**Product**
A six-axis collaborative arm on a wheeled stand, with its control box and a horn antenna, for scanning the fields of other antennas.

**Who needs it**
- Integrators of antenna test systems. They add their own analyser and software, and sell the set to laboratories and production halls.
- Their customers wheel it to the antenna under test, because large antennas can't travel.

**Performance**
- Payload 10 kg, antenna included; reach 1,300 mm.
- Scan antennas centred 1.2 to 1.6 m above the floor.
- At least 0.5 m/s at full reach.
- Roll the horn 90° for the second polarisation, with its cable connected.
- With other tools, base and tool turn at least 300° each way.

**Place of use**
- Stands free and unanchored, and must not tip over, even in an emergency stop.
- Floor space at most 1.1 × 1.1 m, wheels in any position.
- Complete mass at most 160 kg.
- Arm IP54.
- 230 V single-phase socket; 350 W typical.

**Safety**
- People work beside it: ISO 10218-1, with two-channel stop inputs.
- The arm holds its load when power fails.

**Must fit**
- Tools: ISO 9409-1-50-4-M6; M8 eight-pin connector with 24 V, 0.5 A.
- Horn: 18 to 26.5 GHz, WR-42 flange.
- Customers' fixed plinths: four M8 bolts and two 8 mm pins on a 170 mm circle.

**Business**
- 1,000 a year.
- Price to integrators about €30,000; making cost under €15,000.
- We machine, grind, weld, fold sheet, paint and assemble electronics. Suppliers cover castings, forgings, mouldings, extrusions, pressings, heat treatment, circuit boards and drive components.

# The design

**What a 10 kg scan asks of the arm**

1. **Link lengths.** Upper arm 612.7 mm, forearm 571.6 mm and 116.6 mm to the tool face give 1,301 mm from the shoulder axis.

2. **Torque.** The payload loads the shoulder with 10 × 9.81 × 1.30 = 128 Nm. The arm's own weight adds an estimated 140 Nm, still to be confirmed by weighing. So with the arm straight the shoulder needs about 268 Nm without end. Bending wrist 1 can take the load's centre, 0.09 m beyond the tool face, out to 1.42 m, which adds 12 Nm; that uses up the 280 Nm at which I rate the joint, 330 Nm peak. At the elbow the payload makes 10 × 9.81 × 0.69 = 68 Nm, with about 38 Nm of own weight, against 140 Nm. At wrist 1 the tool face's lever is at most 167 mm, or 16 Nm, against 50 Nm.

3. **Fixed column, no lift.** A telescopic column would add a drive and play under the arm. The shoulder axis at 1,417 mm lies inside the 1.2 to 1.6 m band, and the arm covers the rest. The column is a 152.4 × 6.35 mm steel tube. Under 268 Nm it bends by 0.18 mrad, which moves the tool by 0.23 mm. With the arm along the rails, the flat beam twists by another 134,000 × 305 / (80,000 × 960,000) = 0.53 mrad, or 0.7 mm.

**Standing free without tipping**

4. **An H of two rails and a flat beam.** With their end plates the rails are 914 mm long. Each corner has a levelling castor, whose pad lifts the wheel 10 mm off the floor at work. With the wheels turned outward the stand measures about 970 mm.

5. **Limit the speed, not the brake.** The machine weighs about 140 kg and rights itself with 140 × 9.81 × 0.41 m = 563 Nm. The shoulder's brake slips at about 415 Nm. With the arm upright, the inertia force at 1.42 m height raises the tipping moment to an estimated 770 Nm.
   - Ballast: 770 / (9.81 × 0.41) = 191 kg, over the limit.
   - A wider stand: about 1.27 m over the castors, also over.
   - So on this stand the safety board holds the shoulder to 30°/s, and base and elbow to 60°/s. The slip should then be too short to turn the stand over, which brake stops have yet to show. The shoulder still moves the tool at 0.52 × 1.30 = 0.68 m/s.

**One joint in three sizes**

6. **Own joints round bought gears and motors.** Complete drive modules would carry another maker's margin six times, which works against the €15,000 limit. I buy strain wave gears with their output bearings, and frameless motors. One layout serves base and shoulder (151 mm across), elbow (118 mm) and wrists (90 mm). The ratio is 101, so 120°/s at a large joint is 2,020 rpm. The large motor needs 280 / (101 × 0.75) = 3.7 Nm, taking 75 % efficiency.

7. **Cast housings.** A large housing milled from solid would start as a 10.8 kg block. At 1,000 to 2,000 of each kind a year, gravity die casting in A356 pays. A sand core forms the inside, because the room widens behind the side port's socket, where a steel core would be caught. Machining is kept to end faces, seats, sockets, pads and holes; cast faces there carry 1.5 mm of stock.

8. **Links that go together one way.** Each output is a spigot in a socket, held by a ring of countersunk screws and clocked by a 3 mm pin. A rubber band covers the screws and presses a PTFE ring on the housing's end face. This closes the 2 mm gap. Foam gaskets seal the caps.

9. **Tubes between the joints.** The upper tube is 110 mm across, with 2.5 mm of wall left at its bored ends. At the brake's 415 Nm it bears 415,000 / 22,190 = 19 MPa, and about three times that, 56 MPa, at the pin holes; 6061-T6 yields at about 275 MPa. Bonded and pinned collars fit it to the joints, without welds that would soften the alloy.

**Holding still when power fails**

10. **A catch, softened by a clutch.** A full-torque friction brake on each motor would need a stronger coil and more length. Instead a spring lifts a pin between the four arms of a star on the motor shaft, and a small solenoid holds it down. The star slips between two friction rings: 2 × 0.35 × 405 N × 14.5 mm = 4.1 Nm, or 415 Nm at the shoulder. That holds the 268 Nm load and caps the shock.

11. **A separate RUN wire.** A motor that lowers a load feeds the 48 V line, so opening that line alone needn't stop it. Gate drivers and brakes hang on RUN, which motors can't feed. Two channels of the safety board each switch both lines. Two encoders a joint let them compare angles.

**Power through the middle, microwaves outside**

12. **Arm wiring.** Supply and data run through hollow shafts, so whole turns only twist them. Up to the elbow, three wires a pole share the 20 A.

13. **Antenna cable.** Inside the arm, changing it would mean opening every joint. It runs outside: 6 mm low-loss coax to the shoulder, then supple 3 mm coax, in a hose along the arm and with a 1,000 mm loop at the wrist.

14. **Tool end.** A six-axis force sensor feels contact. The 10 kg load takes 98 N at rest, so a sensor for 100 N and 10 Nm would be overloaded by fast moves. This one is rated at 500 N and 30 Nm. The controller holds the tool's acceleration to 20 m/s², at which the load takes at most 10 × (9.81 + 20) = 298 N, and its centre may lie 30 / 298 = 0.10 m from the sensor. A small board makes 24 V, 0.6 A for the M8 connector.

15. **Control box.** Folded 1.5 mm steel needs no press tools at 1,000 a year. It stands 115 mm above its tray, so that plugs enter from below.

**How the pieces are made**

- Stand: sawn tube and bar, welded and powder-coated; the top plate is tapped in a jig after welding.
- Housings and forearm elbow: gravity die castings, machined and painted.
- Shafts, flanges, wire tubes, collars, foot and tool faces: turned; running seats ground.
- Caps: injection-moulded PC-ABS. Gaskets: die-cut.
- Brake stars: laser-cut, hardened and ground.
- Box and door: laser-cut, folded, brushed and coated.
- Bought: gears, motors, bearings, encoders, solenoids, force sensor, castors, supply, computer, brake chopper, horn and waveguide adapter.

**From bench to finished stand**

1. Weld and coat the stand; fit castors and tray.
2. Build each joint: motor, gear and output from one end; brake, board and encoders from the cap's end.
3. Join foot and base joint on the bench, cable them through the open underside, and bolt them to the column.
4. Add shoulder, upper tube, elbow, forearm, wrists and tool flange, feeding the wires through.
5. Close the caps, then fit control box, antenna and hose.

For service, a cap comes off with three to six screws and gives access to plugs, solenoid and a cover plate, with the encoders under it. A finger on the plunger frees a brake. Under load the arm then falls, so it is a rule of the manual that a trestle or sling carries it first.

**Against the brief**

- Volume, 1,000 a year: the processes suit it; capacity to be tested.
- Payload 10 kg: not shown yet. The shoulder needs about 280 Nm of its rated 280 Nm, half of it an estimate, so the arm must be weighed; if it is heavier, it needs lighter links or a larger shoulder drive. In the fastest moves the load puts 298 N on a force sensor rated at 500 N. Its centre must lie within about 100 mm of the sensor.
- Reach: met, 1,301 mm.
- Scan height: met, shoulder axis at 1,417 mm.
- Speed: met, 0.68 m/s with the shoulder's limit.
- Horn roll of 90°: met; it moves the cable's tie, 39 mm off the axis, by 55 mm, which the 1,000 mm wrist loop takes up.
- Turns: met, 360° each way at base and tool. How long the tool's wires last, with a whole turn on 138 mm, is to be tested. With the antenna fitted, the controller's limits are set to the scan, since whole turns wear its cables quickly. The elbow folds only 160° each way.
- Not tipping: to be tested. A brake stop is expected to lift two pads by less than 2 mm. The stand turns over most easily with the arm stretched out level. The centre of mass, some 0.6 m up, then lies 268 / (140 × 9.81) = 0.20 m off the column's axis and 0.21 m inside the pads. It would have to rise 0.036 m, which takes 140 × 9.81 × 0.036 = 49 J. Base, shoulder and elbow at their speed limits move the tool at 1.05 × 1.30 = 1.36 m/s sideways and 0.68 + 1.05 × 0.69 = 1.40 m/s down. Arm and load weigh on the shoulder like 268 / (9.81 × 1.30) = 21 kg at the tool, so they hold at most ½ × 21 × (1.36² + 1.40²) = 40 J, and sinking onto the catches adds (268 + 106) × 0.0156 = 6 J. That is close, and the masses are estimates, so the machine must be weighed and brake stops tested in this pose too; if too little is left, base and elbow need lower speed limits.
- Floor space: met, about 0.97 m.
- Mass: met, about 140 kg. The arm weighs 33.5 kg, the control box 12 kg, and stand and antenna about 95 kg, of which the steel sections and castors make 94 kg.
- IP54: to be tested.
- Supply: 230 V met; 350 W typical to be tested.
- Holding on power loss: met once the arm rests on its catches, but the drop before that stays open. The brakes slip at 415 Nm at the shoulder, 205 at the elbow and 72 at wrist 1, against loads of about 268, 106 and 20 Nm. From rest, each catch engages within a quarter turn of its motor, so at full reach the tool can first sink by about 20 mm from the shoulder, 11 mm from the elbow and 3 mm from wrist 1. The clutch then slips until the fall is spent: without gear friction that makes 20 × 415 / (415 − 268) = 56 mm in all, and likewise 23 and 4 mm. That can pinch a hand, so the manual has the scan stopped, by pendant or scanner, before anyone reaches in. At each stop the controller ramps the arm down, lets the pins up and eases every star onto its pin, before the safety board cuts the power after 0.8 s; restarts then take a little longer. That all this fits into the 0.8 s is to be tested, and if the mains or the controller itself fails before the stars lie on their pins, the arm still sinks. Stars with more arms must cut that drop before release; a buffer for the supply would help only when the mains fails.
- ISO 10218-1: two-channel inputs are there; conformity to be tested, as the safety firmware is still to be written.
- Tool face, horn flange and plinth pattern: met. Tool supply: met, 0.6 A.
- Cost: not costed; quotes for the bought parts and our own hours must be added up against the €15,000. Own joints, shared sizes, castings and folded sheet serve it.

design.py (build123d, millimetres) builds the pieces and their assembly, and ends with product, the parts list, where each made piece names the folder of its shop programs. Its other words: bodies: what moves as one, the first standing still; joins: how the copies of a body hold; joints: a tree, each at 0 in the pose drawn; stops: copies that meet at the end of a range; couples: gears, screws, belts and cables; followers: pushed along until they touch; springs: their two ends; order: each copy with the way it comes from, and how far; show: about six seconds of the product at work; yearly: how many are made in a year; spec: the ratings, loads, sizes and flows of such a product; drives: what moves each axis; tools: tool points with their payload; harnesses: wires and cables with their ends, holds and runs, cut to length. Part 1 of 4:

FILE: design.py
"""Six-axis collaborative arm (10 kg, 1300 mm) with a horn antenna, on a wheeled pedestal with its control box."""

from math import acos, copysign, cos, degrees, pi, radians, sin, tan
from types import SimpleNamespace

from build123d import *


# ---------------------------------------------------------------- axes and pose
SHOULDER_HEIGHT = 180.7  # mounting face to axis 2
UPPER_ARM, FOREARM = 612.7, 571.6
SHOULDER_OFFSET, ELBOW_OFFSET, WRIST_1_OFFSET, WRIST_2_OFFSET = 176, 137, 135, 120
TOOL_OFFSET = 116.6  # axis 5 to the tool face
BASE_TURN, UPPER_ARM_RISE, FOREARM_FALL, WRIST_RISE, WRIST_SWING, TOOL_TURN = 5, 35.5, 52.5, 38, 2, -15
ELBOW_FOLD = 160  # each way from straight: the drive turns 360, but the controller stops short of where forearm and upper arm meet
RATIO = 101

# ---------------------------------------------------------------- threads and fits
PITCH = {2: 0.4, 3: 0.5, 4: 0.7, 5: 0.8, 6: 1, 8: 1.25, 12: 1.75}
CORE = {3: 2.5, 4: 3.3, 5: 4.2, 6: 5, 8: 6.8}
CLEAR = {3: 3.4, 4: 4.5, 5: 5.5, 6: 6.6, 8: 8.5}
HEAD = {3: 5.5, 4: 7, 5: 8.5, 6: 10, 8: 13}
COUNTERBORE = {3: 6.5, 4: 8, 5: 10, 6: 11, 8: 14}
KEY = {3: 2.5, 4: 3, 5: 4, 6: 5, 8: 6}
SLIP, BOND, TIGHT = 0.025, 0.03, 0.01  # on the radius: a pilot's play, a glue line, a press
LEAD_IN, EDGE_BREAK = 0.5, 0.3
CLINCH_HOLE = 4.2  # for an M3 self-clinching nut
STOCK = 1.5  # left on castings where they are machined
CAST_RADIUS = 2

# ---------------------------------------------------------------- what all joints share
GAP = 2  # from a housing's end to its neighbour's socket
BAND_THICK, BAND_PLAY, BAND_STRETCH = 1.5, 0.3, 1.15
SLIDE_RIM = 0.8  # the slide ring's rim, between the band's end and the housing
FLANGE_LIP = 1  # the output flange stops on the socket's end with it
OUTPUT_Z = -1.5  # face of the circular spline
RIM_SLOPE = 17
GASKET_THICK, GASKET_GAP = 3, 2  # closed-cell EPDM foam with an adhesive back, stuck to the cap and squeezed by a third
CAP_DRAFT, CAP_BEAD, CAP_NOTCH = 1.5, 3, 7.5
GEAR_SCREWS = 12
RELIEF_WIDTH, RELIEF_DEPTH = 16, 0.5  # in the bearing plate, where the flexspline's diaphragm flexes
SEAL_WIDTH, SEAL_PRESS, WAVE_HEIGHT = 4, 0.1, 1
CLOCK_D, CLOCK_LENGTH, CLOCK_PROUD, CLOCK_ANGLE = 3, 8, 2.5, 180  # the pin that lets a spigot into its socket one way only
CAM_SHOULDER, NOSE_STEP, NOSE_SEAL = 1.5, 1, 4  # on the radius: the wave generator's stop, the step down to the nose, the nose seal
STAR_RISE, STAR_THICK, BOARD_RISE = 6, 2.8, 14  # the rises are from the rear bearing
LINING_THICK, PRESSURE_THICK, PRESSURE_PLAY, FLAT_DEPTH = 0.6, 1.5, 0.1, 1  # the brake's slip clutch
DISC_SPRING_CONE = 0.2  # what is left of its cone as fitted: it works on the level top of its curve
STAR_ARMS, STAR_ROOT, STAR_TIP = 4, 4.5, 2  # widths of an arm
CIRCLIP_THICK, CIRCLIP_GROOVE, CIRCLIP_COLLAR = 1.2, 1.3, 1.5  # DIN 471 for 18, 22 and 23 mm shafts
PIN_D, PIN_BORE, PIN_STEM_D, PIN_STEM, PIN_END_PLAY = 8, 5, 2.5, 7, 0.5
PIN_BOSS_D, PIN_VENT = 14, 2
BRAKE_STROKE, BRAKE_ANGLE = 2.5, 240
SPRING_D, SPRING_WIRE, SPRING_COILS, SPRING_FITTED, SPRING_FREE = 4.2, 0.25, 10, 8, 16  # 0.36 N caught and 0.52 N released, on 0.08 N of pin and plunger
TAIL_BUSH, TAIL_BUSH_WALL, LINER, LINER_WALL, LINER_LIP = 8, 1, 6, 0.5, 1
WIRE_COLLAR, WIRE_COLLAR_THICK, TAIL_PLAY = 1.5, 1, 0.06  # the wire tube's collar, and its play in the tail bush, on the radius
GROMMET_HOLE, GROMMET_LIP, GROMMET_INSET, TIE_HOLE, TIE_BRIDGE = 10, 1.5, 4, 3, 2.5
GROMMET_WAYS, GROMMET_GRIP, PAIR_D = {"power": -1.2, "data": 2.6}, 0.9, 1.6  # where its two bores lie, and their size as a share of their bundle's
SWITCH_ROW, HEAT_BAR, GAP_PAD, PAD_GAP = 5.6, (5, 22), (6, 22, 3.5), 3  # a row of transistors lies each side of the motor's header
SOLENOID_WIDTH, SOLENOID_HEIGHT, SOLENOID_COIL_D, PLUNGER_D, PLUNGER_HOLE = 12.5, 20, 10.5, 4, 6.5
BOARD_THICK, NOTCH_WIDTH, NOTCH_DEPTH = 1.6, 10, 7
RIB, POST_D, STANDOFF, COVER_THICK = 3, 8, 14, 1.5
DISC_RISE, DISC_HUB, RING_RISE, RING_HUB = 2, 4, 7, 4.2  # above the board, and the height of each with its hub
RING_LIP = 0.6  # the magnet ring stops on the wire tube's end with it
SET_SCREW, SET_SCREW_DROP = 3, 1.6  # M2: its length, and how far it lies under the hub's top
READER_ANGLE, SENSOR_ANGLE = 180, 285
# the bus up to the elbow, in the wrist and to the tool: its supply wires, its RUN wire, its fuse in amps and the bundle's diameter
ARM_BUS = SimpleNamespace(name="Arm", wire="AWG20", thin="AWG22", fuse=20, d=4.2)
WRIST_BUS = SimpleNamespace(name="Wrist", wire="AWG22", thin="AWG26", fuse=15, d=3.5)
TOOL_BUS = SimpleNamespace(name="Tool", wire="AWG26", thin="AWG26", fuse=2, d=2.1)


def socket_size(name, r, length, wall, screw, count, screw_length):
    """A socket takes a spigot by a ring of countersunk screws, which a rubber band hides."""
    s = SimpleNamespace(**locals())
    s.seat_r = r - BAND_THICK
    s.bore_r = s.seat_r - wall
    s.seat = length + 0.5  # length of the band's seat
    s.head_r = s.seat_r - 0.25  # the heads lie just under the band
    s.thread = screw_length - wall + 0.25 + 2 * PITCH[screw]
    s.angles = [(k + 0.5) * 360 / count for k in range(count)]
    return s


def joint_size(**sizes):
    """A joint in its own frame: z runs from the output end to the cap, and the side port points along x."""
    j = SimpleNamespace(**sizes)
    j.r, j.screw = j.socket.r, j.socket.screw
    j.port_r, j.inner_r = j.r - 1, j.r - j.wall
    j.port = Pos(j.port_x, 0, j.port_z) * Rot(0, 90, 0)
    j.rim_z = j.port_z + j.port_r + 2 - j.r * tan(radians(RIM_SLOPE))
    j.rim = Plane(Pos(0, 0, j.rim_z) * Rot(0, -RIM_SLOPE, 0))
    j.cap_edge = j.port_z + j.r + 8.5
    j.ring_z = j.screw + 1  # under the heads of the gear's screws
    j.deck_z = j.gear_z + j.plate
    j.relief_r = j.spline_r + 0.5
    j.sill_z = j.ring_z + j.gear_screw_length + 1
    j.shaft_r, j.bearing_r, j.bearing_width = j.bearing[1] / 2, j.bearing[2] / 2, j.bearing[3]
    j.rear_seat_r = j.bearing_r + BOND / 2  # bonded, as a warm housing would let go of a press
    j.front_z = j.gear_z + 1 + SEAL_WIDTH + WAVE_HEIGHT
    j.stack_z = j.front_z + j.bearing_width + 1 + j.overhang
    j.rear_z = j.stack_z + j.stack + j.overhang + 1
    j.back_z = j.rear_z + 4
    j.hub_z = j.rear_z + j.bearing_width + 2.5
    j.seat_z = j.rear_z + j.bearing_width
    j.star_z = j.seat_z + STAR_RISE
    j.guide_floor, j.guide_z = j.rear_z + 2, j.star_z - 1
    j.lining_z = j.star_z - LINING_THICK, j.star_z + STAR_THICK
    j.pressure_z = j.lining_z[0] - PRESSURE_THICK, j.lining_z[1] + LINING_THICK
    j.clutch_z, j.groove_z = j.pressure_z[0] - j.disc_spring[0] - DISC_SPRING_CONE, j.pressure_z[1] + PRESSURE_THICK
    j.tail_z = j.groove_z + CIRCLIP_GROOVE + CIRCLIP_COLLAR
    j.board_z = j.seat_z + BOARD_RISE
    j.board_top = j.board_z + BOARD_THICK
    j.board_r = j.inner_r - 2
    j.cover_z = j.board_top + STANDOFF
    j.boss_z = j.cover_z + COVER_THICK + j.cap_standoff
    j.shaft_top, j.tube_top = j.board_top + DISC_RISE + DISC_HUB, j.board_top + RING_RISE + RING_HUB
    j.flange_z = -GAP - j.socket.length
    j.tail_r, j.flat_r = j.star_seat_r - 0.5, j.star_seat_r - FLAT_DEPTH
    j.cam_r = j.shaft_r - CAM_SHOULDER
    j.nose_r = j.cam_r - NOSE_STEP
    j.nose_seal_r = j.nose_r + NOSE_SEAL
    j.post_angles = [(k + 0.5) * 360 / j.posts for k in range(j.posts)]
    j.gear_angle = (j.post_angles[0] + 180 / GEAR_SCREWS) % (360 / GEAR_SCREWS)  # the gear's screws lie between the posts
    j.spline_angles = [k * 360 / j.spline_places for k in range(j.spline_places) if j.spline_places == 16 or k % 5 != 2]  # SHG units: 16 threads, in size 17 on 20 places
    return j


LARGE_SOCKET = socket_size("Large", r=75.5, length=13, wall=4.5, screw=5, count=12, screw_length=12)
MEDIUM_SOCKET = socket_size("Medium", r=59, length=11, wall=3.5, screw=4, count=10, screw_length=10)
FOREARM_SOCKET = socket_size("Forearm", r=53, length=11, wall=3.5, screw=4, count=10, screw_length=10)
SMALL_SOCKET = socket_size("Small", r=45, length=8.5, wall=3, screw=3, count=8, screw_length=8)

LARGE = joint_size(
    name="Large", shell="Large", socket=LARGE_SOCKET, port_z=81, port_x=SHOULDER_OFFSET - GAP - 81, blend=9, crown=6, cap_round=7, posts=6, post_r=64,
    wall=4, cap_wall=2.5, cap_standoff=18, plate=4, pin_r=34, ribs=(90, 150, 210, 270),
    gear=32, gear_r=71, gear_z=36, gear_circle_r=66, gear_screw_length=45, spline_r=55, spline_circle_r=50, spline_places=16, spline_screw_length=16, gear_grams=3100,
    stator_r=47, stator_bore_r=28, stack=26, overhang=8, motor="3.7 Nm", stator_grams=700, rotor_grams=300,
    bearing=("6005", 25, 47, 12), seal_r=16, tube_r=8, encoder_r=20, set_angle=210, pin="Long",
    star_seat_r=11.5, clutch_r=17, disc_spring=(0.65, 1.6, 405, 2.5), data={"tube": (46, 55), "port": (53, 13)},  # the spring's thickness, free height, force and grams
    plugs={"tube": (42, 300), "port": (40, 0), "motor": (44, 120)}, lead_angle=135, outlet="port",  # radius and angle
    buses={"tube": ARM_BUS, "port": ARM_BUS}, motor_amps=15.6, motor_wire="AWG18", cooled=True)
MEDIUM = joint_size(
    name="Medium", shell="Medium", socket=MEDIUM_SOCKET, port_z=66, port_x=75, blend=8, crown=4.5, cap_round=7, posts=4, post_r=48,
    wall=3.5, cap_wall=2.5, cap_standoff=10, plate=4, pin_r=29, ribs=(75, 135, 225, 285),
    gear=25, gear_r=55, gear_z=29, gear_circle_r=51, gear_screw_length=35, spline_r=42.5, spline_circle_r=38.5, spline_places=16, spline_screw_length=14, gear_grams=1440,
    stator_r=38, stator_bore_r=23, stack=24, overhang=6, motor="2.0 Nm", stator_grams=430, rotor_grams=170,
    bearing=("6805", 25, 37, 7), seal_r=16, tube_r=8, encoder_r=20, set_angle=210, pin="Short",
    star_seat_r=11, clutch_r=15.5, disc_spring=(0.5, 1.3, 215, 1.4), data={"tube": (41, 292), "port": (42, 17)},  # its clutch won't go on a large joint's shaft
    plugs={"tube": (31, 180), "port": (28, 0), "motor": (37.5, 90)}, lead_angle=118, outlet="tube",
    buses={"tube": WRIST_BUS, "port": ARM_BUS}, motor_amps=11.7, motor_wire="AWG20", cooled=True)
WRIST = dict(
    name="Small", socket=SMALL_SOCKET, port_x=58, blend=7, crown=3.5, cap_round=7, posts=3, post_r=35,
    wall=3, cap_wall=2, plate=3, pin_r=27, ribs=(120, 180, 240),
    gear=17, gear_r=40, gear_z=23, gear_circle_r=37, gear_screw_length=30, spline_r=30, spline_circle_r=27, spline_places=20, spline_screw_length=12, gear_grams=630,
    stator_r=30, stator_bore_r=18, stack=13, overhang=4.5, motor="0.7 Nm", stator_grams=190, rotor_grams=60,
    bearing=("6804", 20, 32, 7), seal_r=13, tube_r=6, encoder_r=17, set_angle=-9, pin="Short",
    star_seat_r=9, clutch_r=13, disc_spring=(0.4, 0.95, 90, 0.85), data={"tube": (32, 210), "port": (27, 2)},
    plugs={"tube": (29, 36), "port": (29, -34), "motor": (28, 120)}, lead_angle=155, outlet="tube",
    buses={"tube": WRIST_BUS, "port": WRIST_BUS}, motor_amps=4.2, motor_wire="AWG22", cooled=False)
SMALL = joint_size(**WRIST, shell="Small", port_z=WRIST_2_OFFSET - GAP - WRIST["port_x"], cap_standoff=10)
LONG = joint_size(**WRIST, shell="Long", port_z=WRIST_1_OFFSET - GAP - WRIST["port_x"], cap_standoff=SMALL.cap_standoff + WRIST_1_OFFSET - WRIST_2_OFFSET)

# ---------------------------------------------------------------- foot, tubes and elbow
FOOT_R, FOOT_RIM, FOOT_WALL = 95, 24, 9
FOOT_HEIGHT = SHOULDER_HEIGHT - LARGE.port_z - GAP
FOOT_BOLT_R, FOOT_BOLT_SEAT, FOOT_POCKET_AT, FOOT_POCKET_R = 85, 16, 87.5, 10
FOOT_EARTH_AT, FOOT_EARTH_POCKET, FOOT_EARTH_THREAD = (79, -67, 9), 18, 10  # radius, angle and depth in the underside
FOOT_DOWEL_D, FOOT_DOWEL_DEPTH, FOOT_SLOT = 8, 10, 2  # one hole and one slot
CABLE_D, CABLE_HOLE_D, CABLE_PITCH, CABLE_Z = 11, 16, 1.5, 11  # M16 x 1.5
UPPER_TUBE_R, FORE_TUBE_R = 55, 43
TUBE_WALL, LAP_WALL, TUBE_LAP, TUBE_BOND = 3, 2.5, 25, 0.1  # the laps are bored
TUBE_PIN_AT, TUBE_PIN_LENGTH, FORE_TUBE_TURN = 18, 6, 180  # a pin under each strap clocks the collar; the forearm's collars face opposite ways
SHOULDER_FLARE, ELBOW_FLARE, FOREARM_FLARE, WRIST_FLARE = 26, 16, 30, 8
UPPER_TUBE_LENGTH = UPPER_ARM - LARGE.port_x - MEDIUM.port_x - SHOULDER_FLARE - ELBOW_FLARE
ELBOW_X, ELBOW_Z = 73, ELBOW_OFFSET - MEDIUM.port_z - GAP  # the forearm elbow's two socket faces
ELBOW_BULGE, ELBOW_WALL = 25, 4
FORE_TUBE_LENGTH = FOREARM - ELBOW_X - LONG.port_x - FOREARM_FLARE - WRIST_FLARE

# ---------------------------------------------------------------- tool flange; its face is ISO 9409-1-50-4-M6
TOOL_FACE_Z = -(TOOL_OFFSET - SMALL.port_z - GAP)  # from the drum's socket face
DRUM_LENGTH, DRUM_FLOOR_Z, DRUM_FLOOR = 44, -28, 4
FORCE_SENSOR_R, FORCE_SENSOR_HEIGHT, FORCE_SCREW_R, FORCE_SCREWS = 40, 13, 36, 6
ISO_BOSS_R, ISO_BOSS, ISO_CIRCLE_R, ISO_RECESS_R, ISO_RECESS, ISO_PIN_D = 31.5, 6, 25, 15.75, 6, 6
FORCE_PILOT_R, FACE_PILOT_R, FACE_PIN_AT, FACE_PIN_DEPTH = 10, 8, (0, -25), 4
TOOL_SOCKET_Z, TOOL_SOCKET_D = -17, 8
TOOL_BOARD_R, TOOL_BOARD_SCREW_R, TOOL_SPACER = 29, 24, 3
SENSOR_LEAD_R, SENSOR_LEAD_HOLE = 34, 6
TOOL_TIE, TOOL_PLUG = (22, 130), (19, 50)  # radius and angle
TOOL_NETS = ["AI0", "AI1", "DI1", "DI0", "+24V", "DO1", "DO0", "GND"]  # pins of the M8 connector
SENSOR_NETS = ["+3V3", "GND", "FT_TX", "FT_RX"]

# ---------------------------------------------------------------- antenna
ADAPTER_R, ADAPTER_THICK, ADAPTER_SCREW_R, ADAPTER_PIN_HOLE = 38, 16, 32, 6.1
PROBE_PLATE_LENGTH, PROBE_PLATE_WIDTH, PROBE_PLATE_THICK = 96, 50, 5
BRACKET_WIDTH, BRACKET_DEPTH, BRACKET_HEIGHT, BRACKET_LEG, BRACKET_TOP = 46, 26, 33, 8, 6
GUIDE_FLANGE, GUIDE_FLANGE_THICK, GUIDE_HOLES, GUIDE_BORE = 22.4, 4, (17, 16.3), (4.3, 10.7)  # WR-42 waveguide, UG-595 flange
LAUNCHER_LENGTH, LAUNCHER_SOCKET = 26.5, (-9, 0, -22.3)  # the SMA stands on the broad wall, toward the bracket's open side, so that the cable's boot lies along the plate
BOOT_TIE_X, BOOT_TIE_SPAN, BOOT_TIE_HOLE = -39, 12, 5  # a tie through two holes straps the boot to the plate
HORN_LENGTH, HORN_MOUTH = 142, (52, 58)
HOSE_D, HOSE_RING_WALL, STRAP_WIDTH, STRAP_THICK = 34, 3.7, 14, 0.8
SADDLE, HOLDER_POST_D, STRAP_TAIL = 6, 12, 60
FEED_D, JUMPER_D, COUPLING_SPAN = 6, 3, 100  # the two coaxial cables are coupled between a clamp and the first ring
# at: along the tube from its joint's axis; turn: round the tube; worm: of the strap's screw from there; rise: of the hose's middle off the tube; swivel, tilt: of the ring on its post
# the rings on each side of the elbow aim the loop outward, so that it stays under the elbow's top and is still long enough for both folds
HOLDERS = [
    SimpleNamespace(name="Shoulder", tube="Upper", strap="Shoulder", r=UPPER_TUBE_R, at=142, turn=160, rise=26, swivel=0, tilt=0, worm=-80),
    SimpleNamespace(name="Upper arm", tube="Upper", strap="Upper", r=UPPER_TUBE_R, at=505, turn=180, rise=55, swivel=52, tilt=-35, worm=165),
    SimpleNamespace(name="Forearm", tube="Forearm", strap="Forearm", r=FORE_TUBE_R, at=116, turn=0, rise=34, swivel=-45, tilt=-35, worm=-60),
    SimpleNamespace(name="Wrist", tube="Forearm", strap="Forearm", r=FORE_TUBE_R, at=492, turn=12, rise=26, swivel=0, tilt=0, worm=-60)]

# ---------------------------------------------------------------- stand
FRAME, RAIL, RAIL_CORNER, RAIL_Z = 914, 76.2, 16, 87
RAIL_WALL, RAIL_END, SLEEVE_D, SLEEVE_WALL = 9.5, 3, 20, 3.5
CASTER_SPAN = (FRAME - RAIL) / 2
BEAM_WIDTH, BEAM_THICK, BEAM_TOP = 200, 25, 149
BEAM_LENGTH = FRAME - 2 * RAIL
COLUMN_D, COLUMN_TOP, TOP_PLATE = 152.4, 1236, 14
COLUMN_WALL, COLUMN_VENT, TOP_PLATE_BORE = 6.35, 20, 124
COLUMN_LENGTH = COLUMN_TOP - TOP_PLATE - BEAM_TOP
WHEEL_R, WHEEL_WIDTH, WHEEL_TRAIL, WHEEL_LIFT = 25, 25, 40, 10  # at work the stand is jacked up on its pads, with the wheels off the floor
PAD_R, PAD_HEIGHT, PAD_X, PAD_LIFT, RATCHET_Z = 25, 12, -9, 14, (38, 49)
AXLE = Pos(WHEEL_TRAIL, 0, WHEEL_LIFT + WHEEL_R) * Rot(90, 0, 0)
CASTER_TURNS = (160, 125, 100, 55)
TRAY_X, TRAY_LENGTH, TRAY_WIDTH, TRAY_THICK, TRAY_LIP = 264, 228, 310, 2, 14
TRAY_SCREWS = (140, 150)
TRAY_BAR_X, TRAY_BAR = 168, (18, 200, 12)

# ---------------------------------------------------------------- control box: x from its back, z from its bottom
BOX_X, BOX_Z, BOX_DEPTH, BOX_WIDTH, BOX_HEIGHT = 153, 266, 198, 460, 299
BOX_SHEET, BOX_BEND, BOX_LIP = 1.5, 1.5, 18
DOOR_GAP, DOOR_DEPTH = 6, 19
GRILLE, GRILLE_HOLE, GRILLE_AT = 146, 125, (76, 219)
BLANK, BLANK_HOLE, BLANK_SCREWS, BLANK_AT = (146, 94), (120, 70), (134, 68), (91, 53)
HANDLE_X, HANDLE_SPAN, HANDLE_HEIGHT, HANDLE_D = 100, 120, 52, 28
DOOR_STUDS, BACK_STUDS = ((-60, 220), (60, 220)), ((-190, 274), (190, 274))
STUD_HEAD_D, STUD_NECK, STUD_SHANK = 18, 12, 9
LEG_D, LEG_X, LEG_Y, LEG_BEND, LEG_THREAD, LEG_WASHER = 10, (20, 178), 128, 20, 32, 2.5
HINGE_Z, HINGE_SCREWS = (60, 239), (26, 24)
DOOR_SWING = 180
LOCK_AT, LOCK_D, LOCK_FLATS, LOCK_PLAY = (-192, 150), 19, 16, 0.4
ARM_SOCKET_AT, MAINS_AT, NETWORK_AT, PENDANT_AT, SAFEGUARD_AT = (70, -70), (130, 60), (70, 40), (130, -30), (135, -90)  # in the bottom
TERMINAL_PITCH, TERMINAL_WIDTH, TERMINAL_RISE, FIN_PITCH = 6, 12, 8, 6
# the units on the back wall: depth, width and height; each terminal block's middle and poles; the middle and size of the cooling fins
SUPPLY = SimpleNamespace(name="Power supply", at=(0, 215), size=(41, 267, 127), fins=((15, 15), (216, 80)), blocks={
    "0 V": (-118, -50, 1), "48 V": (-58, -50, 4), "pendant": (-10, -50, 2), "computer": (30, -50, 2), "mains": (95, -50, 2), "earth": (115, -50, 1), "fan": (-112, 40, 2)})
COMPUTER = SimpleNamespace(name="Control computer", at=(85, 106), size=(36, 150, 80), fins=((38, 0), (66, 80)), blocks={
    "24 V": (-55, 26, 2), "stop": (-58, 8, 3), "bus": (-61, -9, 2), "pendant": (-45, -26, 4), "network": (-15, 4, 3)})
CHOPPER = SimpleNamespace(name="Brake chopper", at=(85, 41), size=(50, 170, 42), fins=((15, 0), (132, 42)), blocks={"48 V": (-72, 0, 2)})
SAFETY_AT, SAFETY_SIZE, SAFETY_CORNER, SAFETY_INSET, SAFETY_RISE = (-115, 85), (180, 110), 3, 6, 8  # the safety board, beside the computer
PEG_D, SUPPLY_PEGS, CHOPPER_PEGS = 3, ((59, 46), 16), ((69, -43), 12.3)  # middle and span of the two pegs of each Mega-Fit header

UP = (Align.CENTER, Align.CENTER, Align.MIN)
DOWN = (Align.CENTER, Align.CENTER, Align.MAX)
CUT, ROUND = Mode.SUBTRACT, "round"


# ================================================================ features that many pieces use
def polar(r, angle, z=0):
    return Vector(r * cos(radians(angle)), r * sin(radians(angle)), z)


def half_section(*corners):
    """Half the section of a round piece, from (radius, z) corners. A third number chamfers the corner, or rounds it if ROUND follows."""
    points = []
    for k, corner in enumerate(corners):
        here = Vector(corner[:2])
        if len(corner) == 3:
            points += [here + (Vector(other[:2]) - here).normalized() * corner[2] for other in (corners[k - 1], corners[(k + 1) % len(corners)])]
        else:
            points.append(here)
    with BuildSketch(Plane.XZ) as section:
        Polygon(*points, align=None)
        for r, z, radius, _ in (corner for corner in corners if len(corner) == 4):
            fillet(section.vertices().sort_by_distance((r, z))[0], radius)
    return section.sketch


def drum(r, z0, z1, mode=Mode.ADD):
    with Locations((0, 0, z0)):
        Cylinder(r, z1 - z0, align=UP, mode=mode)


def block(x, y, z, mode=Mode.ADD):
    with Locations((x[0], y[0], z[0])):
        Box(x[1] - x[0], y[1] - y[0], z[1] - z[0], align=Align.MIN, mode=mode)


def hexagon(flats, z):
    with BuildSketch(Plane.XY.offset(z)) as outline:
        RegularPolygon(flats / 2, 6, major_radius=False)
    return outline.sketch


def drill_depth(d, thread):
    return thread + 3 * PITCH[d]


def tapped(d, thread):
    """Blind tapped holes down from the current places."""
    depth = drill_depth(d, thread)
    add(revolve(half_section((0, 0), (d / 2, 0), (d / 2, -thread), (CORE[d] / 2, -thread), (CORE[d] / 2, -depth), (0, -depth)), mode=Mode.PRIVATE), mode=CUT)


def ring_of(r, count, z=0, start=0):
    return [Pos(polar(r, start + k * 360 / count, z)) for k in range(count)]


def radial_places(s, r):
    """Where a socket's screws cross radius r, each looking outward; z = 0 is the socket's end face."""
    return [Rot(0, 0, angle) * Pos(r, 0, -s.length / 2) * Rot(0, 90, 0) for angle in s.angles]


def clock_place(r, z, turn=0):
    """Where a clocking pin crosses radius r, looking outward."""
    return Rot(0, 0, CLOCK_ANGLE + turn) * Pos(r, 0, z) * Rot(0, 90, 0)


def slot_depth(s):
    return (s.length + CLOCK_D) / 2 + 0.5


def clocking_slot(s, place, round_end=False):
    """The slot in a socket's mouth that takes the spigot's pin; the band covers it."""
    half = CLOCK_D / 2 + SLIP
    with Locations(place * clock_place(s.bore_r, half - slot_depth(s))):
        block((-s.length, 0 if round_end else half), (-half, half), (-0.5, s.wall + 0.5), CUT)
        drum(half, -0.5, s.wall + 0.5, CUT)


def countersunk(d, depth):
    """Holes for ISO 10642 screws whose heads lie at the current places."""
    r, head_r = CLEAR[d] / 2, 1.12 * d
    add(revolve(half_section((0, 0.5), (head_r + 0.5, 0.5), (r, r - head_r), (r, -depth), (0, -depth)), mode=Mode.PRIVATE), mode=CUT)


def machine_socket(s, place):
    """Faces a cast mouth, bores it, turns the band's seat and drills the screw ring."""
    clear = s.r + 6
    revolve(place * half_section((0, 5), (clear, 5), (clear, -s.seat), (s.seat_r, -s.seat), (s.seat_r, 0), (s.bore_r, 0, LEAD_IN),
                                 (s.bore_r, -s.length - 2), (0, -s.length - 2)), Axis(place), mode=CUT)
    with Locations(*[place * spot for spot in radial_places(s, s.head_r)]):
        countersunk(s.screw, s.wall + 1)


def make_ring(inner_r, outer_r, height):
    with BuildPart() as ring:
        drum(outer_r, 0, height)
        drum(inner_r, 0, height, CUT)
    return ring.part


# ================================================================ joints: made pieces
def housing_skin(j):
    """The housing's outside as cast: barrel and side port, blended, under the slanted rim."""
    with BuildPart() as skin:
        with Locations((0, 0, j.port_z)):
            Cylinder(j.r, 2 * j.port_z + 40, rotation=(0, 0, 180))
            Cylinder(j.port_r, j.port_x + STOCK, rotation=(0, 90, 0), align=UP)
        fillet(skin.edges().filter_by(GeomType.BSPLINE), j.blend)
        split(bisect_by=Plane.XY.offset(-STOCK))
        split(bisect_by=j.rim.offset(STOCK), keep=Keep.BOTTOM)
        drum(j.inner_r - 1, j.port_z, j.board_z + STOCK + 1)  # holds the posts that stand above the rim's low side
    return skin.part


def switch_rows(j):
    """Where the two rows of the bridge's transistors lie, in a joint whose housing cools them."""
    r, angle = j.plugs["motor"]
    return [Rot(0, 0, angle) * Pos(r + side * SWITCH_ROW, 0) for side in (-1, 1) if j.cooled]


def barrel_room(j):
    """The barrel's cored inside: the room of gear and motor, and the ribbed room round the motor's sleeve."""
    sleeve_r, deck_top, top = j.stator_r + j.wall, j.deck_z + j.wall, j.cap_edge + 5
    with BuildPart() as room:
        revolve(half_section(
            (0, -5), (j.gear_r - STOCK, -5), (j.gear_r - STOCK, j.deck_z - STOCK, CAST_RADIUS, ROUND), (j.stator_r - STOCK, j.deck_z - STOCK),
            (j.stator_r - 1 - STOCK, j.rear_z - 1, 1.5, ROUND), (j.bearing_r - 2, j.rear_z - 1), (j.bearing_r - 2, j.hub_z), (j.bearing_r + 3.5, j.hub_z, 1.5, ROUND),
            (j.bearing_r + 4, j.back_z, 1.5, ROUND), (sleeve_r, j.back_z, 2), (sleeve_r, deck_top, CAST_RADIUS, ROUND),
            (j.inner_r, deck_top), (j.inner_r, top), (0, top)))
        # bosses of the gear's screws
        with BuildSketch(Plane.XY.offset(j.deck_z)):
            with PolarLocations(j.gear_circle_r + 5, GEAR_SCREWS, j.gear_angle):
                SlotCenterToCenter(10, 2 * j.screw + 1)
        extrude(amount=j.sill_z - j.deck_z, mode=CUT)
        # ribs from the sleeve to the wall and to each post
        with BuildSketch(Plane.XY.offset(j.deck_z)):
            for angle in sorted({*j.ribs, *j.post_angles}):
                with Locations(Rot(0, 0, angle) * Pos(j.stator_r, 0)):
                    Rectangle((j.r if angle in j.ribs else j.post_r) - j.stator_r, RIB, align=(Align.MIN, Align.CENTER))
        extrude(amount=j.rear_z - j.deck_z, mode=CUT)
        # posts under the drive board, and the guide of the catch pin
        with PolarLocations(j.post_r, j.posts, j.post_angles[0]):
            drum(POST_D / 2, j.deck_z, j.board_z + STOCK, CUT)
        with PolarLocations(j.pin_r, 1, BRAKE_ANGLE):
            drum(PIN_BOSS_D / 2, j.rear_z, j.guide_z + STOCK, CUT)
            block((j.bearing_r + 1 - j.pin_r, 0), (-PIN_D / 2 - 1, PIN_D / 2 + 1), (j.rear_z, j.seat_z), CUT)
        # bars that lead the transistors' heat, over a web, to the outer wall
        for row in switch_rows(j):
            x, y = (size / 2 for size in HEAT_BAR)
            with Locations(row):
                block((-x, x), (-y, y), (j.rear_z, j.board_z - PAD_GAP + STOCK), CUT)
                block((-x, j.r), (-y, y), (j.rear_z, j.back_z), CUT)
    return room.part


def port_room(j):
    """The port's cored inside; the barrel's wall stays in it as a sill round the gear."""
    behind = j.port_x - j.socket.length - 1
    with BuildPart() as room:
        with Locations(Pos(0, 0, j.port_z) * Rot(0, 90, 0)):
            drum(j.port_r - j.wall, 0, behind)
            drum(j.socket.bore_r - STOCK, behind, j.port_x + 5)
        revolve(half_section((0, 0), (-j.r, 0), (-j.r, j.sill_z), (0.5 - j.inner_r, j.sill_z), (0.5 - j.inner_r, j.cap_edge), (0, j.cap_edge)), mode=CUT)
    return room.part


def lead_hole(j):
    """Where the motor's leads leave the sleeve, and the hole's diameter."""
    d = 2 * j.screw + 2
    return polar(j.stator_r - 1.5 - d / 2, j.plugs["motor"][1] + 35), d


def make_housing(j):
    with BuildPart() as housing:
        add(housing_skin(j))
        add(port_room(j), mode=CUT)
        machine_socket(j.socket, j.port)
        clocking_slot(j.socket, j.port, round_end=True)
        add(barrel_room(j), mode=CUT)
        # end face, the seats of gear, stator and rear bearing, and the room of the stator's end turns
        stack_end = j.stack_z + j.stack
        revolve(half_section(
            (0, -5), (j.r + 5, -5), (j.r + 5, 0), (j.gear_r, 0, LEAD_IN), (j.gear_r, j.deck_z), (j.stator_r, j.deck_z, LEAD_IN),
            (j.stator_r, stack_end), (j.stator_r - 1, stack_end), (j.stator_r - 1, j.rear_z), (j.rear_seat_r, j.rear_z, LEAD_IN),
            (j.rear_seat_r, j.seat_z), (0, j.seat_z)), mode=CUT)
        with Locations(*ring_of(j.gear_circle_r, GEAR_SCREWS, start=j.gear_angle)):
            drum(j.screw / 2, j.deck_z, j.sill_z, CUT)
        # rim
        with BuildSketch(j.rim):
            Circle(j.r + 15)
            Ellipse((j.inner_r - 1) / cos(radians(RIM_SLOPE)), j.inner_r - 1, mode=CUT)
        extrude(amount=STOCK + 1, mode=CUT)
        # posts, pin guide, heat bars and the way of the motor's leads
        with Locations(*[polar(j.post_r, angle, j.board_z) for angle in j.post_angles]):
            drum(POST_D / 2 + 0.5, 0, STOCK, CUT)
            tapped(3, 7)
        with Locations(polar(j.pin_r, BRAKE_ANGLE)):
            drum(PIN_BOSS_D / 2 + 1, j.guide_z, j.guide_z + STOCK, CUT)
            drum(PIN_D / 2, j.guide_floor, j.guide_z, CUT)
            drum(PIN_VENT / 2, j.rear_z, j.guide_floor, CUT)
        for row in switch_rows(j):
            with Locations(row * Pos(0, 0, j.board_z - PAD_GAP)):
                Box(HEAT_BAR[0] + 1, HEAT_BAR[1] + 1, STOCK, align=UP, mode=CUT)
        at, d = lead_hole(j)
        with Locations(at):
            drum(d / 2, j.rear_z - 2, j.hub_z, CUT)
    return housing.part


def cap_body(j, inset):
    """The cap's crowned and drafted form, inset from its outside, with the notches of its screws."""
    low = j.rim_z - (j.r + 10) * tan(radians(RIM_SLOPE))
    low_r = j.r + 0.6 - inset
    edge = (low_r - (j.cap_edge - low) * tan(radians(CAP_DRAFT)), j.cap_edge - inset)
    with BuildPart() as body:
        with BuildSketch(Plane.XZ) as section:
            with BuildLine():
                Polyline((0, edge[1] + j.crown), (0, low), (low_r, low), edge)
                TangentArc((0, edge[1] + j.crown), edge, tangent=(1, 0))
            make_face()
            fillet(section.vertices().sort_by_distance(edge)[0], j.cap_round - inset)
        revolve()
        with BuildSketch(Plane.XY.offset(j.boss_z + j.cap_wall - inset)):
            with PolarLocations(j.post_r + 10, j.posts, j.post_angles[0]):
                SlotCenterToCenter(20, CAP_NOTCH + 2 * inset)
        extrude(amount=20, taper=-3, mode=CUT)
    return body.part


def cap_seat(j):
    return j.rim.offset(GASKET_GAP)


def make_cap(j):
    low = j.rim_z - (j.r + 10) * tan(radians(RIM_SLOPE))
    with BuildPart() as cap:
        # bead round the rim
        revolve(half_section((0, low), (j.r + 1.7, low), (j.r + 1.7 - (j.cap_edge - low) * tan(radians(1)), j.cap_edge), (0, j.cap_edge)))
        split(bisect_by=cap_seat(j).offset(CAP_BEAD), keep=Keep.BOTTOM)
        add(cap_body(j, 0))
        add(cap_body(j, j.cap_wall), mode=CUT)
        split(bisect_by=cap_seat(j))
        with Locations(*[polar(j.post_r, angle, j.boss_z) for angle in j.post_angles]):
            drum(CLEAR[3] / 2, 0, j.cap_wall, CUT)
    return cap.part


def make_gasket(j):
    """Drawn at its free thickness."""
    stretch = 1 / cos(radians(RIM_SLOPE))
    with BuildPart() as gasket:
        with BuildSketch():
            Ellipse((j.r + 0.5) * stretch, j.r + 0.5)
            Ellipse((j.r - 2.7) * stretch, j.r - 2.7, mode=CUT)
        extrude(amount=GASKET_THICK)
    return gasket.part


def make_band(s):
    return make_ring(s.seat_r - BAND_STRETCH, s.r, s.seat + GAP - BAND_PLAY)  # drawn unstretched, its bore under its seat's size


def make_slide_ring(s):
    """A face seal: the band grips its neck and, squeezed lengthwise, presses its rim on the housing's end. z = 0 is the socket's end face."""
    bore_r, rim_z = s.bore_r + FLANGE_LIP + 0.1, GAP - SLIDE_RIM
    with BuildPart() as ring:
        revolve(half_section((bore_r, BAND_PLAY), (s.seat_r, BAND_PLAY), (s.seat_r, rim_z), (s.r, rim_z), (s.r, GAP), (bore_r, GAP)))
    return ring.part


SEAL_FLOOR_Z = OUTPUT_Z - SEAL_WIDTH  # in the output flange: the nose seal and the wire tube's collar lie on it
NOSE_Z = SEAL_FLOOR_Z + WIRE_COLLAR_THICK + 0.5


def ground_seats(j):
    """Radius and both ends of the rotor shaft's seats: nose seal, wave generator, front bearing and seal, rear bearing, brake star."""
    seat_r = j.shaft_r + TIGHT / 2
    return [(j.nose_r, NOSE_Z, 1), (j.cam_r + 2 * TIGHT, 1, cam_top(j)), (seat_r, cam_top(j), j.front_z + j.bearing_width),
            (seat_r, j.rear_z, j.clutch_z), (j.star_seat_r, j.clutch_z, j.tail_z)]


def flats_z(j):
    return j.pressure_z[0] - DISC_SPRING_CONE


def make_rotor_shaft(j, stock=0, grooved=True):
    """Hollow, with seats for nose seal, wave generator, front bearing, magnets, rear bearing, slip clutch, encoder disc and tail bush. stock: left for grinding.
    The wave generator takes 11 kN at most to press on, and its shoulder bears 35 kN or more."""
    bore_r, bush_r = j.tube_r + 0.5, j.tube_r + TAIL_BUSH_WALL
    nose_r, cam_r, seat_r, _, star_r = (r + stock for r, _, _ in ground_seats(j))
    magnet_r, collar_r = j.shaft_r + 1.5 - BOND, j.shaft_r + 3
    with BuildPart() as shaft:
        revolve(half_section(
            (bore_r, NOSE_Z), (nose_r, NOSE_Z, LEAD_IN), (nose_r, 1), (cam_r, 1, LEAD_IN), (cam_r, cam_top(j)), (seat_r, cam_top(j), 0.3),
            (seat_r, j.front_z + j.bearing_width), (magnet_r, j.front_z + j.bearing_width), (magnet_r, j.stack_z - 2), (collar_r, j.stack_z - 2),
            (collar_r, j.stack_z), (magnet_r, j.stack_z), (magnet_r, j.rear_z, 0.3), (seat_r, j.rear_z), (seat_r, j.clutch_z, 0.2),
            (star_r, j.clutch_z), (star_r, j.tail_z, 0.2), (j.tail_r - 2 * TIGHT, j.tail_z), (j.tail_r - 2 * TIGHT, j.shaft_top, 0.3),
            (bush_r, j.shaft_top, 0.3), (bush_r, j.shaft_top - TAIL_BUSH), (bore_r, j.shaft_top - TAIL_BUSH)))
        if grooved:
            groove_top = j.groove_z + CIRCLIP_GROOVE
            revolve(half_section((j.tail_r, j.groove_z), (seat_r, j.groove_z), (seat_r, groove_top), (j.tail_r, groove_top)), mode=CUT)
            with PolarLocations(j.flat_r, 2, j.set_angle):  # two flats drive the pressure plates and the encoder disc
                block((0, 2 * FLAT_DEPTH), (-j.tail_r, j.tail_r), (flats_z(j), j.shaft_top), CUT)
    return shaft.part


def make_bearing_plate(j):
    """Lies between gear and deck; holds the shaft seal, the wave spring and the front bearing."""
    top = j.front_z + j.bearing_width
    with BuildPart() as plate:
        revolve(half_section(
            (j.shaft_r + 1, j.gear_z), (j.gear_r - SLIP, j.gear_z), (j.gear_r - SLIP, j.deck_z, LEAD_IN), (j.bearing_r + 3.5, j.deck_z),
            (j.bearing_r + 3.5, top, LEAD_IN), (j.bearing_r, top, LEAD_IN), (j.bearing_r, j.front_z - WAVE_HEIGHT),
            (j.seal_r, j.front_z - WAVE_HEIGHT, 0.3), (j.seal_r, j.gear_z + 1), (j.shaft_r + 1, j.gear_z + 1)))
        with BuildSketch(Plane.XY.offset(j.gear_z)):
            Circle(j.relief_r)
            Circle(j.relief_r - RELIEF_WIDTH, mode=CUT)
        extrude(amount=RELIEF_DEPTH, mode=CUT)
        with Locations(*ring_of(j.gear_circle_r, GEAR_SCREWS, start=j.gear_angle)):
            drum(CLEAR[j.screw] / 2, j.gear_z, j.deck_z, CUT)
    return plate.part


def flange_screw_z(j):
    return j.flange_z + j.screw + 0.5


def spline_screws(j, z=0):
    return [Pos(polar(j.spline_circle_r, angle, z)) for angle in j.spline_angles]


def make_output_flange(j):
    """Screwed to the circular spline; its spigot goes into the neighbour's socket."""
    s = j.socket
    with BuildPart() as flange:
        revolve(half_section(
            (j.tube_r, j.flange_z), (s.bore_r - SLIP, j.flange_z, LEAD_IN), (s.bore_r - SLIP, -GAP), (s.bore_r + FLANGE_LIP, -GAP),
            (s.bore_r + FLANGE_LIP, -0.3), (j.spline_r, -0.3, 0.3), (j.spline_r, OUTPUT_Z), (j.nose_seal_r, OUTPUT_Z, 0.3),
            (j.nose_seal_r, SEAL_FLOOR_Z), (j.tube_r, SEAL_FLOOR_Z, 0.3)))
        with Locations(*spline_screws(j)):
            drum(CLEAR[s.screw] / 2, j.flange_z, 0, CUT)
            drum(COUNTERBORE[s.screw] / 2, j.flange_z, flange_screw_z(j), CUT)
        with Locations(*[Pos(0, 0, -GAP) * spot for spot in radial_places(s, s.bore_r)]):
            tapped(s.screw, s.thread)
        with Locations(clock_place(s.bore_r, -GAP - s.length / 2)):
            drum(CLOCK_D / 2, CLOCK_PROUD - CLOCK_LENGTH - 1, 0, CUT)
    return flange.part


def tube_seats(j):
    """Radius and both ends of the wire tube's press seat and of its shank."""
    return [(j.tube_r + 2 * TIGHT, j.flange_z, SEAL_FLOOR_Z), (j.tube_r - TAIL_PLAY, SEAL_FLOOR_Z + WIRE_COLLAR_THICK, j.tube_top)]


def make_wire_tube(j, stock=0):
    """Turns with the output, keeps the wires off the rotor shaft and carries the output's magnet ring. It is pressed into the flange
    up to its collar, which sets its depth and squares it; the rotor's tail bush only steadies it."""
    bore_r, collar_r, collar_top = j.tube_r - 1, j.tube_r + WIRE_COLLAR, SEAL_FLOOR_Z + WIRE_COLLAR_THICK
    seat_r, shank_r = (r + stock for r, _, _ in tube_seats(j))
    with BuildPart() as tube:
        revolve(half_section((bore_r, j.flange_z, 0.3), (seat_r, j.flange_z, 0.3), (seat_r, SEAL_FLOOR_Z), (collar_r, SEAL_FLOOR_Z), (collar_r, collar_top),
                             (shank_r, collar_top), (shank_r, j.tube_top, 0.3), (bore_r, j.tube_top, 0.2)))
    return tube.part


def make_pressure_plate(j):
    """One lies each side of the brake star, with a friction ring bonded to it; the shaft's flats drive it and let it slide."""
    with BuildPart() as plate:
        with BuildSketch():
            Circle(j.clutch_r)
        extrude(amount=PRESSURE_THICK)
        with BuildSketch():
            Circle(j.star_seat_r + PRESSURE_PLAY)
            Rectangle(2 * (j.flat_r + PRESSURE_PLAY), 2 * j.clutch_r, mode=Mode.INTERSECT)
        extrude(amount=PRESSURE_THICK, mode=CUT)
    return plate.part


def make_brake_star(j):
    """Light, with tapered arms that spring: an arm takes up the star's own 0.15 J when it meets the pin at full speed. Its hub slips between the friction rings."""
    bore_r, tip_r = j.star_seat_r + SLIP, j.pin_r - 2
    with BuildPart() as star:
        with BuildSketch() as outline:
            Circle(j.clutch_r)
            root_r = j.clutch_r - 1
            with PolarLocations(0, STAR_ARMS, BRAKE_ANGLE + 180 / STAR_ARMS):
                Polygon((root_r, -STAR_ROOT / 2), (tip_r, -STAR_TIP / 2), (tip_r, STAR_TIP / 2), (root_r, STAR_ROOT / 2), align=None)
            corners = outline.vertices().sort_by_distance((0, 0))
            fillet(corners[:-2 * STAR_ARMS], 2)
            fillet(outline.vertices().sort_by_distance((0, 0))[-2 * STAR_ARMS:], 0.5)
            Circle(bore_r, mode=CUT)
        extrude(amount=STAR_THICK)
    return star.part


def catch_length(j):
    return j.star_z - j.guide_floor - 2 * PIN_END_PLAY


def make_catch_pin(j, stock=0):
    """Its body, with the spring inside, is guided to 1 mm under the star. It rises between the arms unless the solenoid presses its stem."""
    r, length, bore = PIN_D / 2 - SLIP + stock, catch_length(j), SPRING_FITTED - PIN_END_PLAY
    with BuildPart() as pin:
        revolve(half_section((0, bore), (PIN_BORE / 2, bore), (PIN_BORE / 2, 0), (r, 0, 0.3), (r, length, 0.3),
                             (PIN_STEM_D / 2, length), (PIN_STEM_D / 2, length + PIN_STEM, 0.3), (0, length + PIN_STEM)))
    return pin.part


def make_catch_spring():
    return make_ring(SPRING_D / 2 - SPRING_WIRE, SPRING_D / 2, SPRING_FITTED)


def make_drive_board(j):
    with BuildPart() as board:
        with BuildSketch():
            Circle(j.board_r)
            Circle(j.shaft_r + 2, mode=CUT)
            with PolarLocations(j.board_r, 1, j.lead_angle):  # the way of the motor's leads
                RectangleRounded(2 * NOTCH_DEPTH, NOTCH_WIDTH, 3, mode=CUT)
            with Locations(*[polar(j.post_r, angle) for angle in j.post_angles]):
                Circle(1.6, mode=CUT)
            with Locations(polar(j.pin_r, BRAKE_ANGLE)):
                Circle(PLUNGER_HOLE / 2, mode=CUT)
            with Locations((j.board_r - GROMMET_INSET, 0)):  # seat of the bus's grommet, open toward the side port
                Circle(GROMMET_HOLE / 2, mode=CUT)
        extrude(amount=BOARD_THICK)
    return board.part

def make_cover_plate(j):
    """Keeps the wires off the encoders and holds the bus, in a grommet, on the wire tube's axis; cut back round the plugs and the solenoid."""
    with BuildPart() as plate:
        with BuildSketch():
            RegularPolygon(j.post_r, j.posts, rotation=j.post_angles[0])
            offset(amount=4.5)
            for name, (r, angle) in j.plugs.items():
                width = 28 if name == "motor" else 34 if j.buses[name] is ARM_BUS else 19
                with Locations(Rot(0, 0, angle) * Pos(r - 8, 0)):
                    RectangleRounded(j.r, width, 3, align=(Align.MIN, Align.CENTER), mode=CUT)
            with Locations(*[Rot(0, 0, angle) * Pos(r - 9, 0) for r, angle in j.data.values()]):
                RectangleRounded(j.r, 14, 3, align=(Align.MIN, Align.CENTER), mode=CUT)
            with Locations(Rot(0, 0, BRAKE_ANGLE) * Pos(j.pin_r - SOLENOID_WIDTH / 2 - 2, 0)):
                RectangleRounded(j.r, SOLENOID_WIDTH + 4, 2, align=(Align.MIN, Align.CENTER), mode=CUT)
            Circle(GROMMET_HOLE / 2, mode=CUT)
            with Locations(*[polar(j.post_r, angle) for angle in j.post_angles]):
                Circle(CLEAR[3] / 2, mode=CUT)
        extrude(amount=COVER_THICK)
    return plate.part


# ================================================================ joints: bought units
def pitch_r(j):
    return j.gear * 1.27  # a strain wave gear's size is its pitch diameter in tenths of an inch


def cam_top(j):
    return 2 + j.gear_z // 2


def race(j, r):
    """The crossed rollers' vee, between the gear's two rings."""
    middle = (j.ring_z + j.gear_z - 2) / 2 + 2
    return (r, middle - 3), (r + 3, middle), (r, middle + 3)


def make_flexspline(j):
    """Hat-shaped flexspline with the output bearing's outer ring."""
    cup_r, inner_r = pitch_r(j), j.spline_r + 0.05
    with BuildPart() as spline:
        revolve(half_section(
            (cup_r - 0.8, 2), (cup_r, 2), (cup_r, j.gear_z - 2), (inner_r, j.gear_z - 2), *race(j, inner_r)[::-1], (inner_r, j.ring_z),
            (j.gear_r - SLIP, j.ring_z), (j.gear_r - SLIP, j.gear_z, LEAD_IN), (cup_r - 0.8, j.gear_z)))
        with Locations(*ring_of(j.gear_circle_r, GEAR_SCREWS, start=j.gear_angle)):
            drum(CLEAR[j.screw] / 2, j.ring_z, j.gear_z, CUT)
    return spline.part


def make_circular_spline(j):
    """Circular spline with the output bearing's inner ring."""
    inner_r, outer_r = pitch_r(j) + 0.1, j.spline_r - SLIP
    with BuildPart() as spline:
        revolve(half_section((inner_r, OUTPUT_Z), (outer_r, OUTPUT_Z, LEAD_IN), *race(j, outer_r), (outer_r, j.gear_z - 2.5), (inner_r, j.gear_z - 2.5)))
        with Locations(*spline_screws(j)):
            drum(j.screw / 2, OUTPUT_Z, OUTPUT_Z + 10, CUT)
    return spline.part


def make_wave_generator(j):
    bore_r, hub_r, rim_r, rim_top = j.cam_r, j.shaft_r + 4, pitch_r(j) - 0.9, 2 + j.gear // 3
    with BuildPart() as cam:
        revolve(half_section((bore_r, 2), (rim_r, 2), (rim_r, rim_top), (hub_r, rim_top), (hub_r, cam_top(j)), (bore_r, cam_top(j), 0.3)))
    return cam.part


def make_stator(j):
    """Lamination stack and end turns."""
    with BuildPart() as stator:
        revolve(half_section((j.stator_bore_r, 0), (j.stator_r - BOND, 0), (j.stator_r - BOND, j.stack, LEAD_IN), (j.stator_bore_r, j.stack)))
        inner_r, outer_r, top = j.stator_bore_r + 1, j.stator_r - 2, j.stack + j.overhang
        revolve(half_section((inner_r, -j.overhang, 1), (outer_r, -j.overhang, 1), (outer_r, top, 1), (inner_r, top, 1)))
    return stator.part


def make_chamfered_ring(inner_r, outer_r, height, edge=0.3):
    with BuildPart() as ring:
        revolve(half_section((inner_r, 0, edge), (outer_r, 0, edge), (outer_r, height, edge), (inner_r, height, edge)))
    return ring.part


def make_magnet_rotor(j):
    return make_chamfered_ring(j.shaft_r + 1.5, j.stator_bore_r - 0.5, j.stack)


def ball_track(j, play):
    r, middle = j.shaft_r + 0.3 * (j.bearing_r - j.shaft_r) + play, j.bearing_width / 2
    return (r, 0), (r, middle - 1.5), (r - 0.7, middle), (r, middle + 1.5), (r, j.bearing_width)


def make_inner_ring(j):
    with BuildPart() as ring:
        revolve(half_section(*ball_track(j, 0), (j.shaft_r, j.bearing_width, 0.3), (j.shaft_r, 0, 0.3)))
    return ring.part


def make_outer_ring(j):
    with BuildPart() as ring:
        revolve(half_section(*ball_track(j, 0.03), (j.bearing_r, j.bearing_width, 0.3), (j.bearing_r, 0, 0.3)))
    return ring.part


def make_wave_spring(j):
    return make_ring(j.bearing_r - 2.2, j.bearing_r - 0.4, WAVE_HEIGHT)  # drawn flat at its fitted height


def make_seal(shaft_r, bore_r):
    """z = 0 is its closed back; the lip faces the grease."""
    outer_r = bore_r + SEAL_PRESS
    with BuildPart() as seal:
        revolve(half_section((shaft_r + 0.6, 0), (outer_r, 0, 0.4), (outer_r, SEAL_WIDTH, 0.4), (outer_r - 1, SEAL_WIDTH), (outer_r - 1, 1),
                             (shaft_r + 1.3, 1), (shaft_r + 1, 3.5), (shaft_r, 3.2), (shaft_r, 2.6)))
    return seal.part


def make_friction_ring(j):
    return make_ring(j.star_seat_r + 0.5, j.clutch_r, LINING_THICK)


def make_disc_spring(j):
    """Drawn as fitted: its inner edge bears on the shaft's shoulder, and its outer edge on the pressure plate."""
    bore_r, thick = j.star_seat_r + PRESSURE_PLAY, j.disc_spring[0]
    with BuildPart() as spring:
        revolve(half_section((bore_r, 0), (j.clutch_r, DISC_SPRING_CONE), (j.clutch_r, DISC_SPRING_CONE + thick), (bore_r, thick)))
    return spring.part


def make_circlip(j):
    with BuildPart() as clip:
        with BuildSketch():
            with Locations((-0.6, 0)):
                Circle(j.tail_r + 2)
            with Locations((j.tail_r + 1.4, 0)):
                RectangleRounded(4.6, 9, 1.5)
                Rectangle(8, 1.2, mode=CUT)
            with Locations((j.tail_r + 1.7, -2.5), (j.tail_r + 1.7, 2.5)):
                Circle(1, mode=CUT)
            Circle(j.tail_r, mode=CUT)
        extrude(amount=CIRCLIP_THICK)
    return clip.part


def make_tail_bush(j):
    return make_chamfered_ring(j.tube_r, j.tube_r + TAIL_BUSH_WALL + 2 * TIGHT, TAIL_BUSH, 0.2)


def make_tube_liner(j):
    """z = 0 is the wire tube's end at the flange."""
    outer_r = j.tube_r - 1 + 2 * TIGHT
    with BuildPart() as liner:
        revolve(half_section((outer_r - LINER_WALL, -LINER_LIP, LINER_LIP, ROUND), (j.tube_r + 1, -LINER_LIP), (j.tube_r + 1, 0), (outer_r, 0),
                             (outer_r, LINER), (outer_r - LINER_WALL, LINER, 0.3)))
    return liner.part


def make_grommet(bus):
    """z = 0 is the underside of the cover plate or board. It squeezes the supply wires and the data pair, each in a bore of its own.
    Drawn without the slits that let them in"""
    r, low, high = GROMMET_HOLE / 2, -GROMMET_LIP, COVER_THICK + GROMMET_LIP
    with BuildPart() as grommet:
        revolve(half_section((0, low), (r + 1, low, 1), (r + 1, 0), (r, 0), (r, COVER_THICK), (r + 1, COVER_THICK), (r + 1, high, 0.6), (0, high)))
        for y, d in [(0, bus.d)] if bus is TOOL_BUS else zip(GROMMET_WAYS.values(), (bus.d, PAIR_D)):
            with Locations((0, y)):
                drum(GROMMET_GRIP * d / 2, low, high, CUT)
    return grommet.part


def make_gap_pad():
    with BuildPart() as pad:
        Box(*GAP_PAD)
    return pad.part


def set_screws(j):
    """The set screws of code wheel and magnet ring, each looking outward: over the rim's low side, or in a wrist through the side port."""
    hubs = (j.flat_r, j.shaft_top), (j.tube_r - TAIL_PLAY, j.tube_top)
    return [Rot(0, 0, j.set_angle) * Pos(r + SET_SCREW, 0, top - SET_SCREW_DROP) * Rot(0, 90, 0) for r, top in hubs]


def make_encoder_disc(j):
    """Its hub reaches down through the board to a shoulder of the shaft, clear of the brake."""
    foot, disc_z, hub_r = j.tail_z, j.board_top + DISC_RISE, j.tail_r + SET_SCREW
    with BuildPart() as disc:
        revolve(half_section((j.tail_r, foot), (j.shaft_r + 1, foot), (j.shaft_r + 1, disc_z), (j.encoder_r, disc_z), (j.encoder_r, disc_z + 1),
                             (hub_r, disc_z + 1), (hub_r, disc_z + DISC_HUB), (j.tail_r, disc_z + DISC_HUB)))
        with Locations(set_screws(j)[0]):
            drum(1, -SET_SCREW - 1, 1, CUT)
    return disc.part


def make_magnet_ring(j):
    bore_r, lip_r, ring_z, top = j.tube_r - TAIL_PLAY + TIGHT, j.tube_r - 1, j.board_top + RING_RISE, j.tube_top + RING_LIP
    with BuildPart() as ring:
        revolve(half_section((bore_r, ring_z, 0.3), (j.encoder_r, ring_z), (j.encoder_r, ring_z + 1.5), (bore_r + SET_SCREW, ring_z + 1.5),
                             (bore_r + SET_SCREW, top), (lip_r, top, 0.5, ROUND), (lip_r, j.tube_top), (bore_r, j.tube_top)))
        with Locations(set_screws(j)[1]):
            drum(1, -SET_SCREW - 1, 1, CUT)
    return ring.part


def make_optical_reader():
    """Looks up at the code wheel's rim."""
    with BuildPart() as reader:
        block((-4, 2.5), (-5.5, 5.5), (0, DISC_RISE - 0.8))
    return reader.part


def make_magnetic_reader():
    with BuildPart() as reader:
        block((0.6, 5), (-5, 5), (0, RING_RISE + 2.5))
    return reader.part


def make_solenoid():
    """96 ohms, 2400 turns. On 48 V it pulls in with 1.6 N at full stroke (0.9 N hot); after 50 ms it is chopped to a fifth, 1 W, and holds with 3 N."""
    half, coil_r = SOLENOID_WIDTH / 2, SOLENOID_COIL_D / 2
    with BuildPart() as solenoid:
        block((-half, half), (-half, half), (0, SOLENOID_HEIGHT))
        block((-half, half), (-coil_r - 0.1, coil_r + 0.1), (1, SOLENOID_HEIGHT - 1), CUT)
        drum(coil_r, 1, SOLENOID_HEIGHT - 1)
        drum(PLUNGER_D / 2 + 0.05, 0, SOLENOID_HEIGHT, CUT)
    return solenoid.part


def make_plunger():
    """Drawn pulled in; its button lets a finger release the brake."""
    with BuildPart() as plunger:
        drum(2.8, -BRAKE_STROKE - 0.6, -BRAKE_STROKE)
        drum(PLUNGER_D / 2, -BRAKE_STROKE, SOLENOID_HEIGHT)
        drum(3, SOLENOID_HEIGHT, SOLENOID_HEIGHT + 1.5)
    return plunger.part
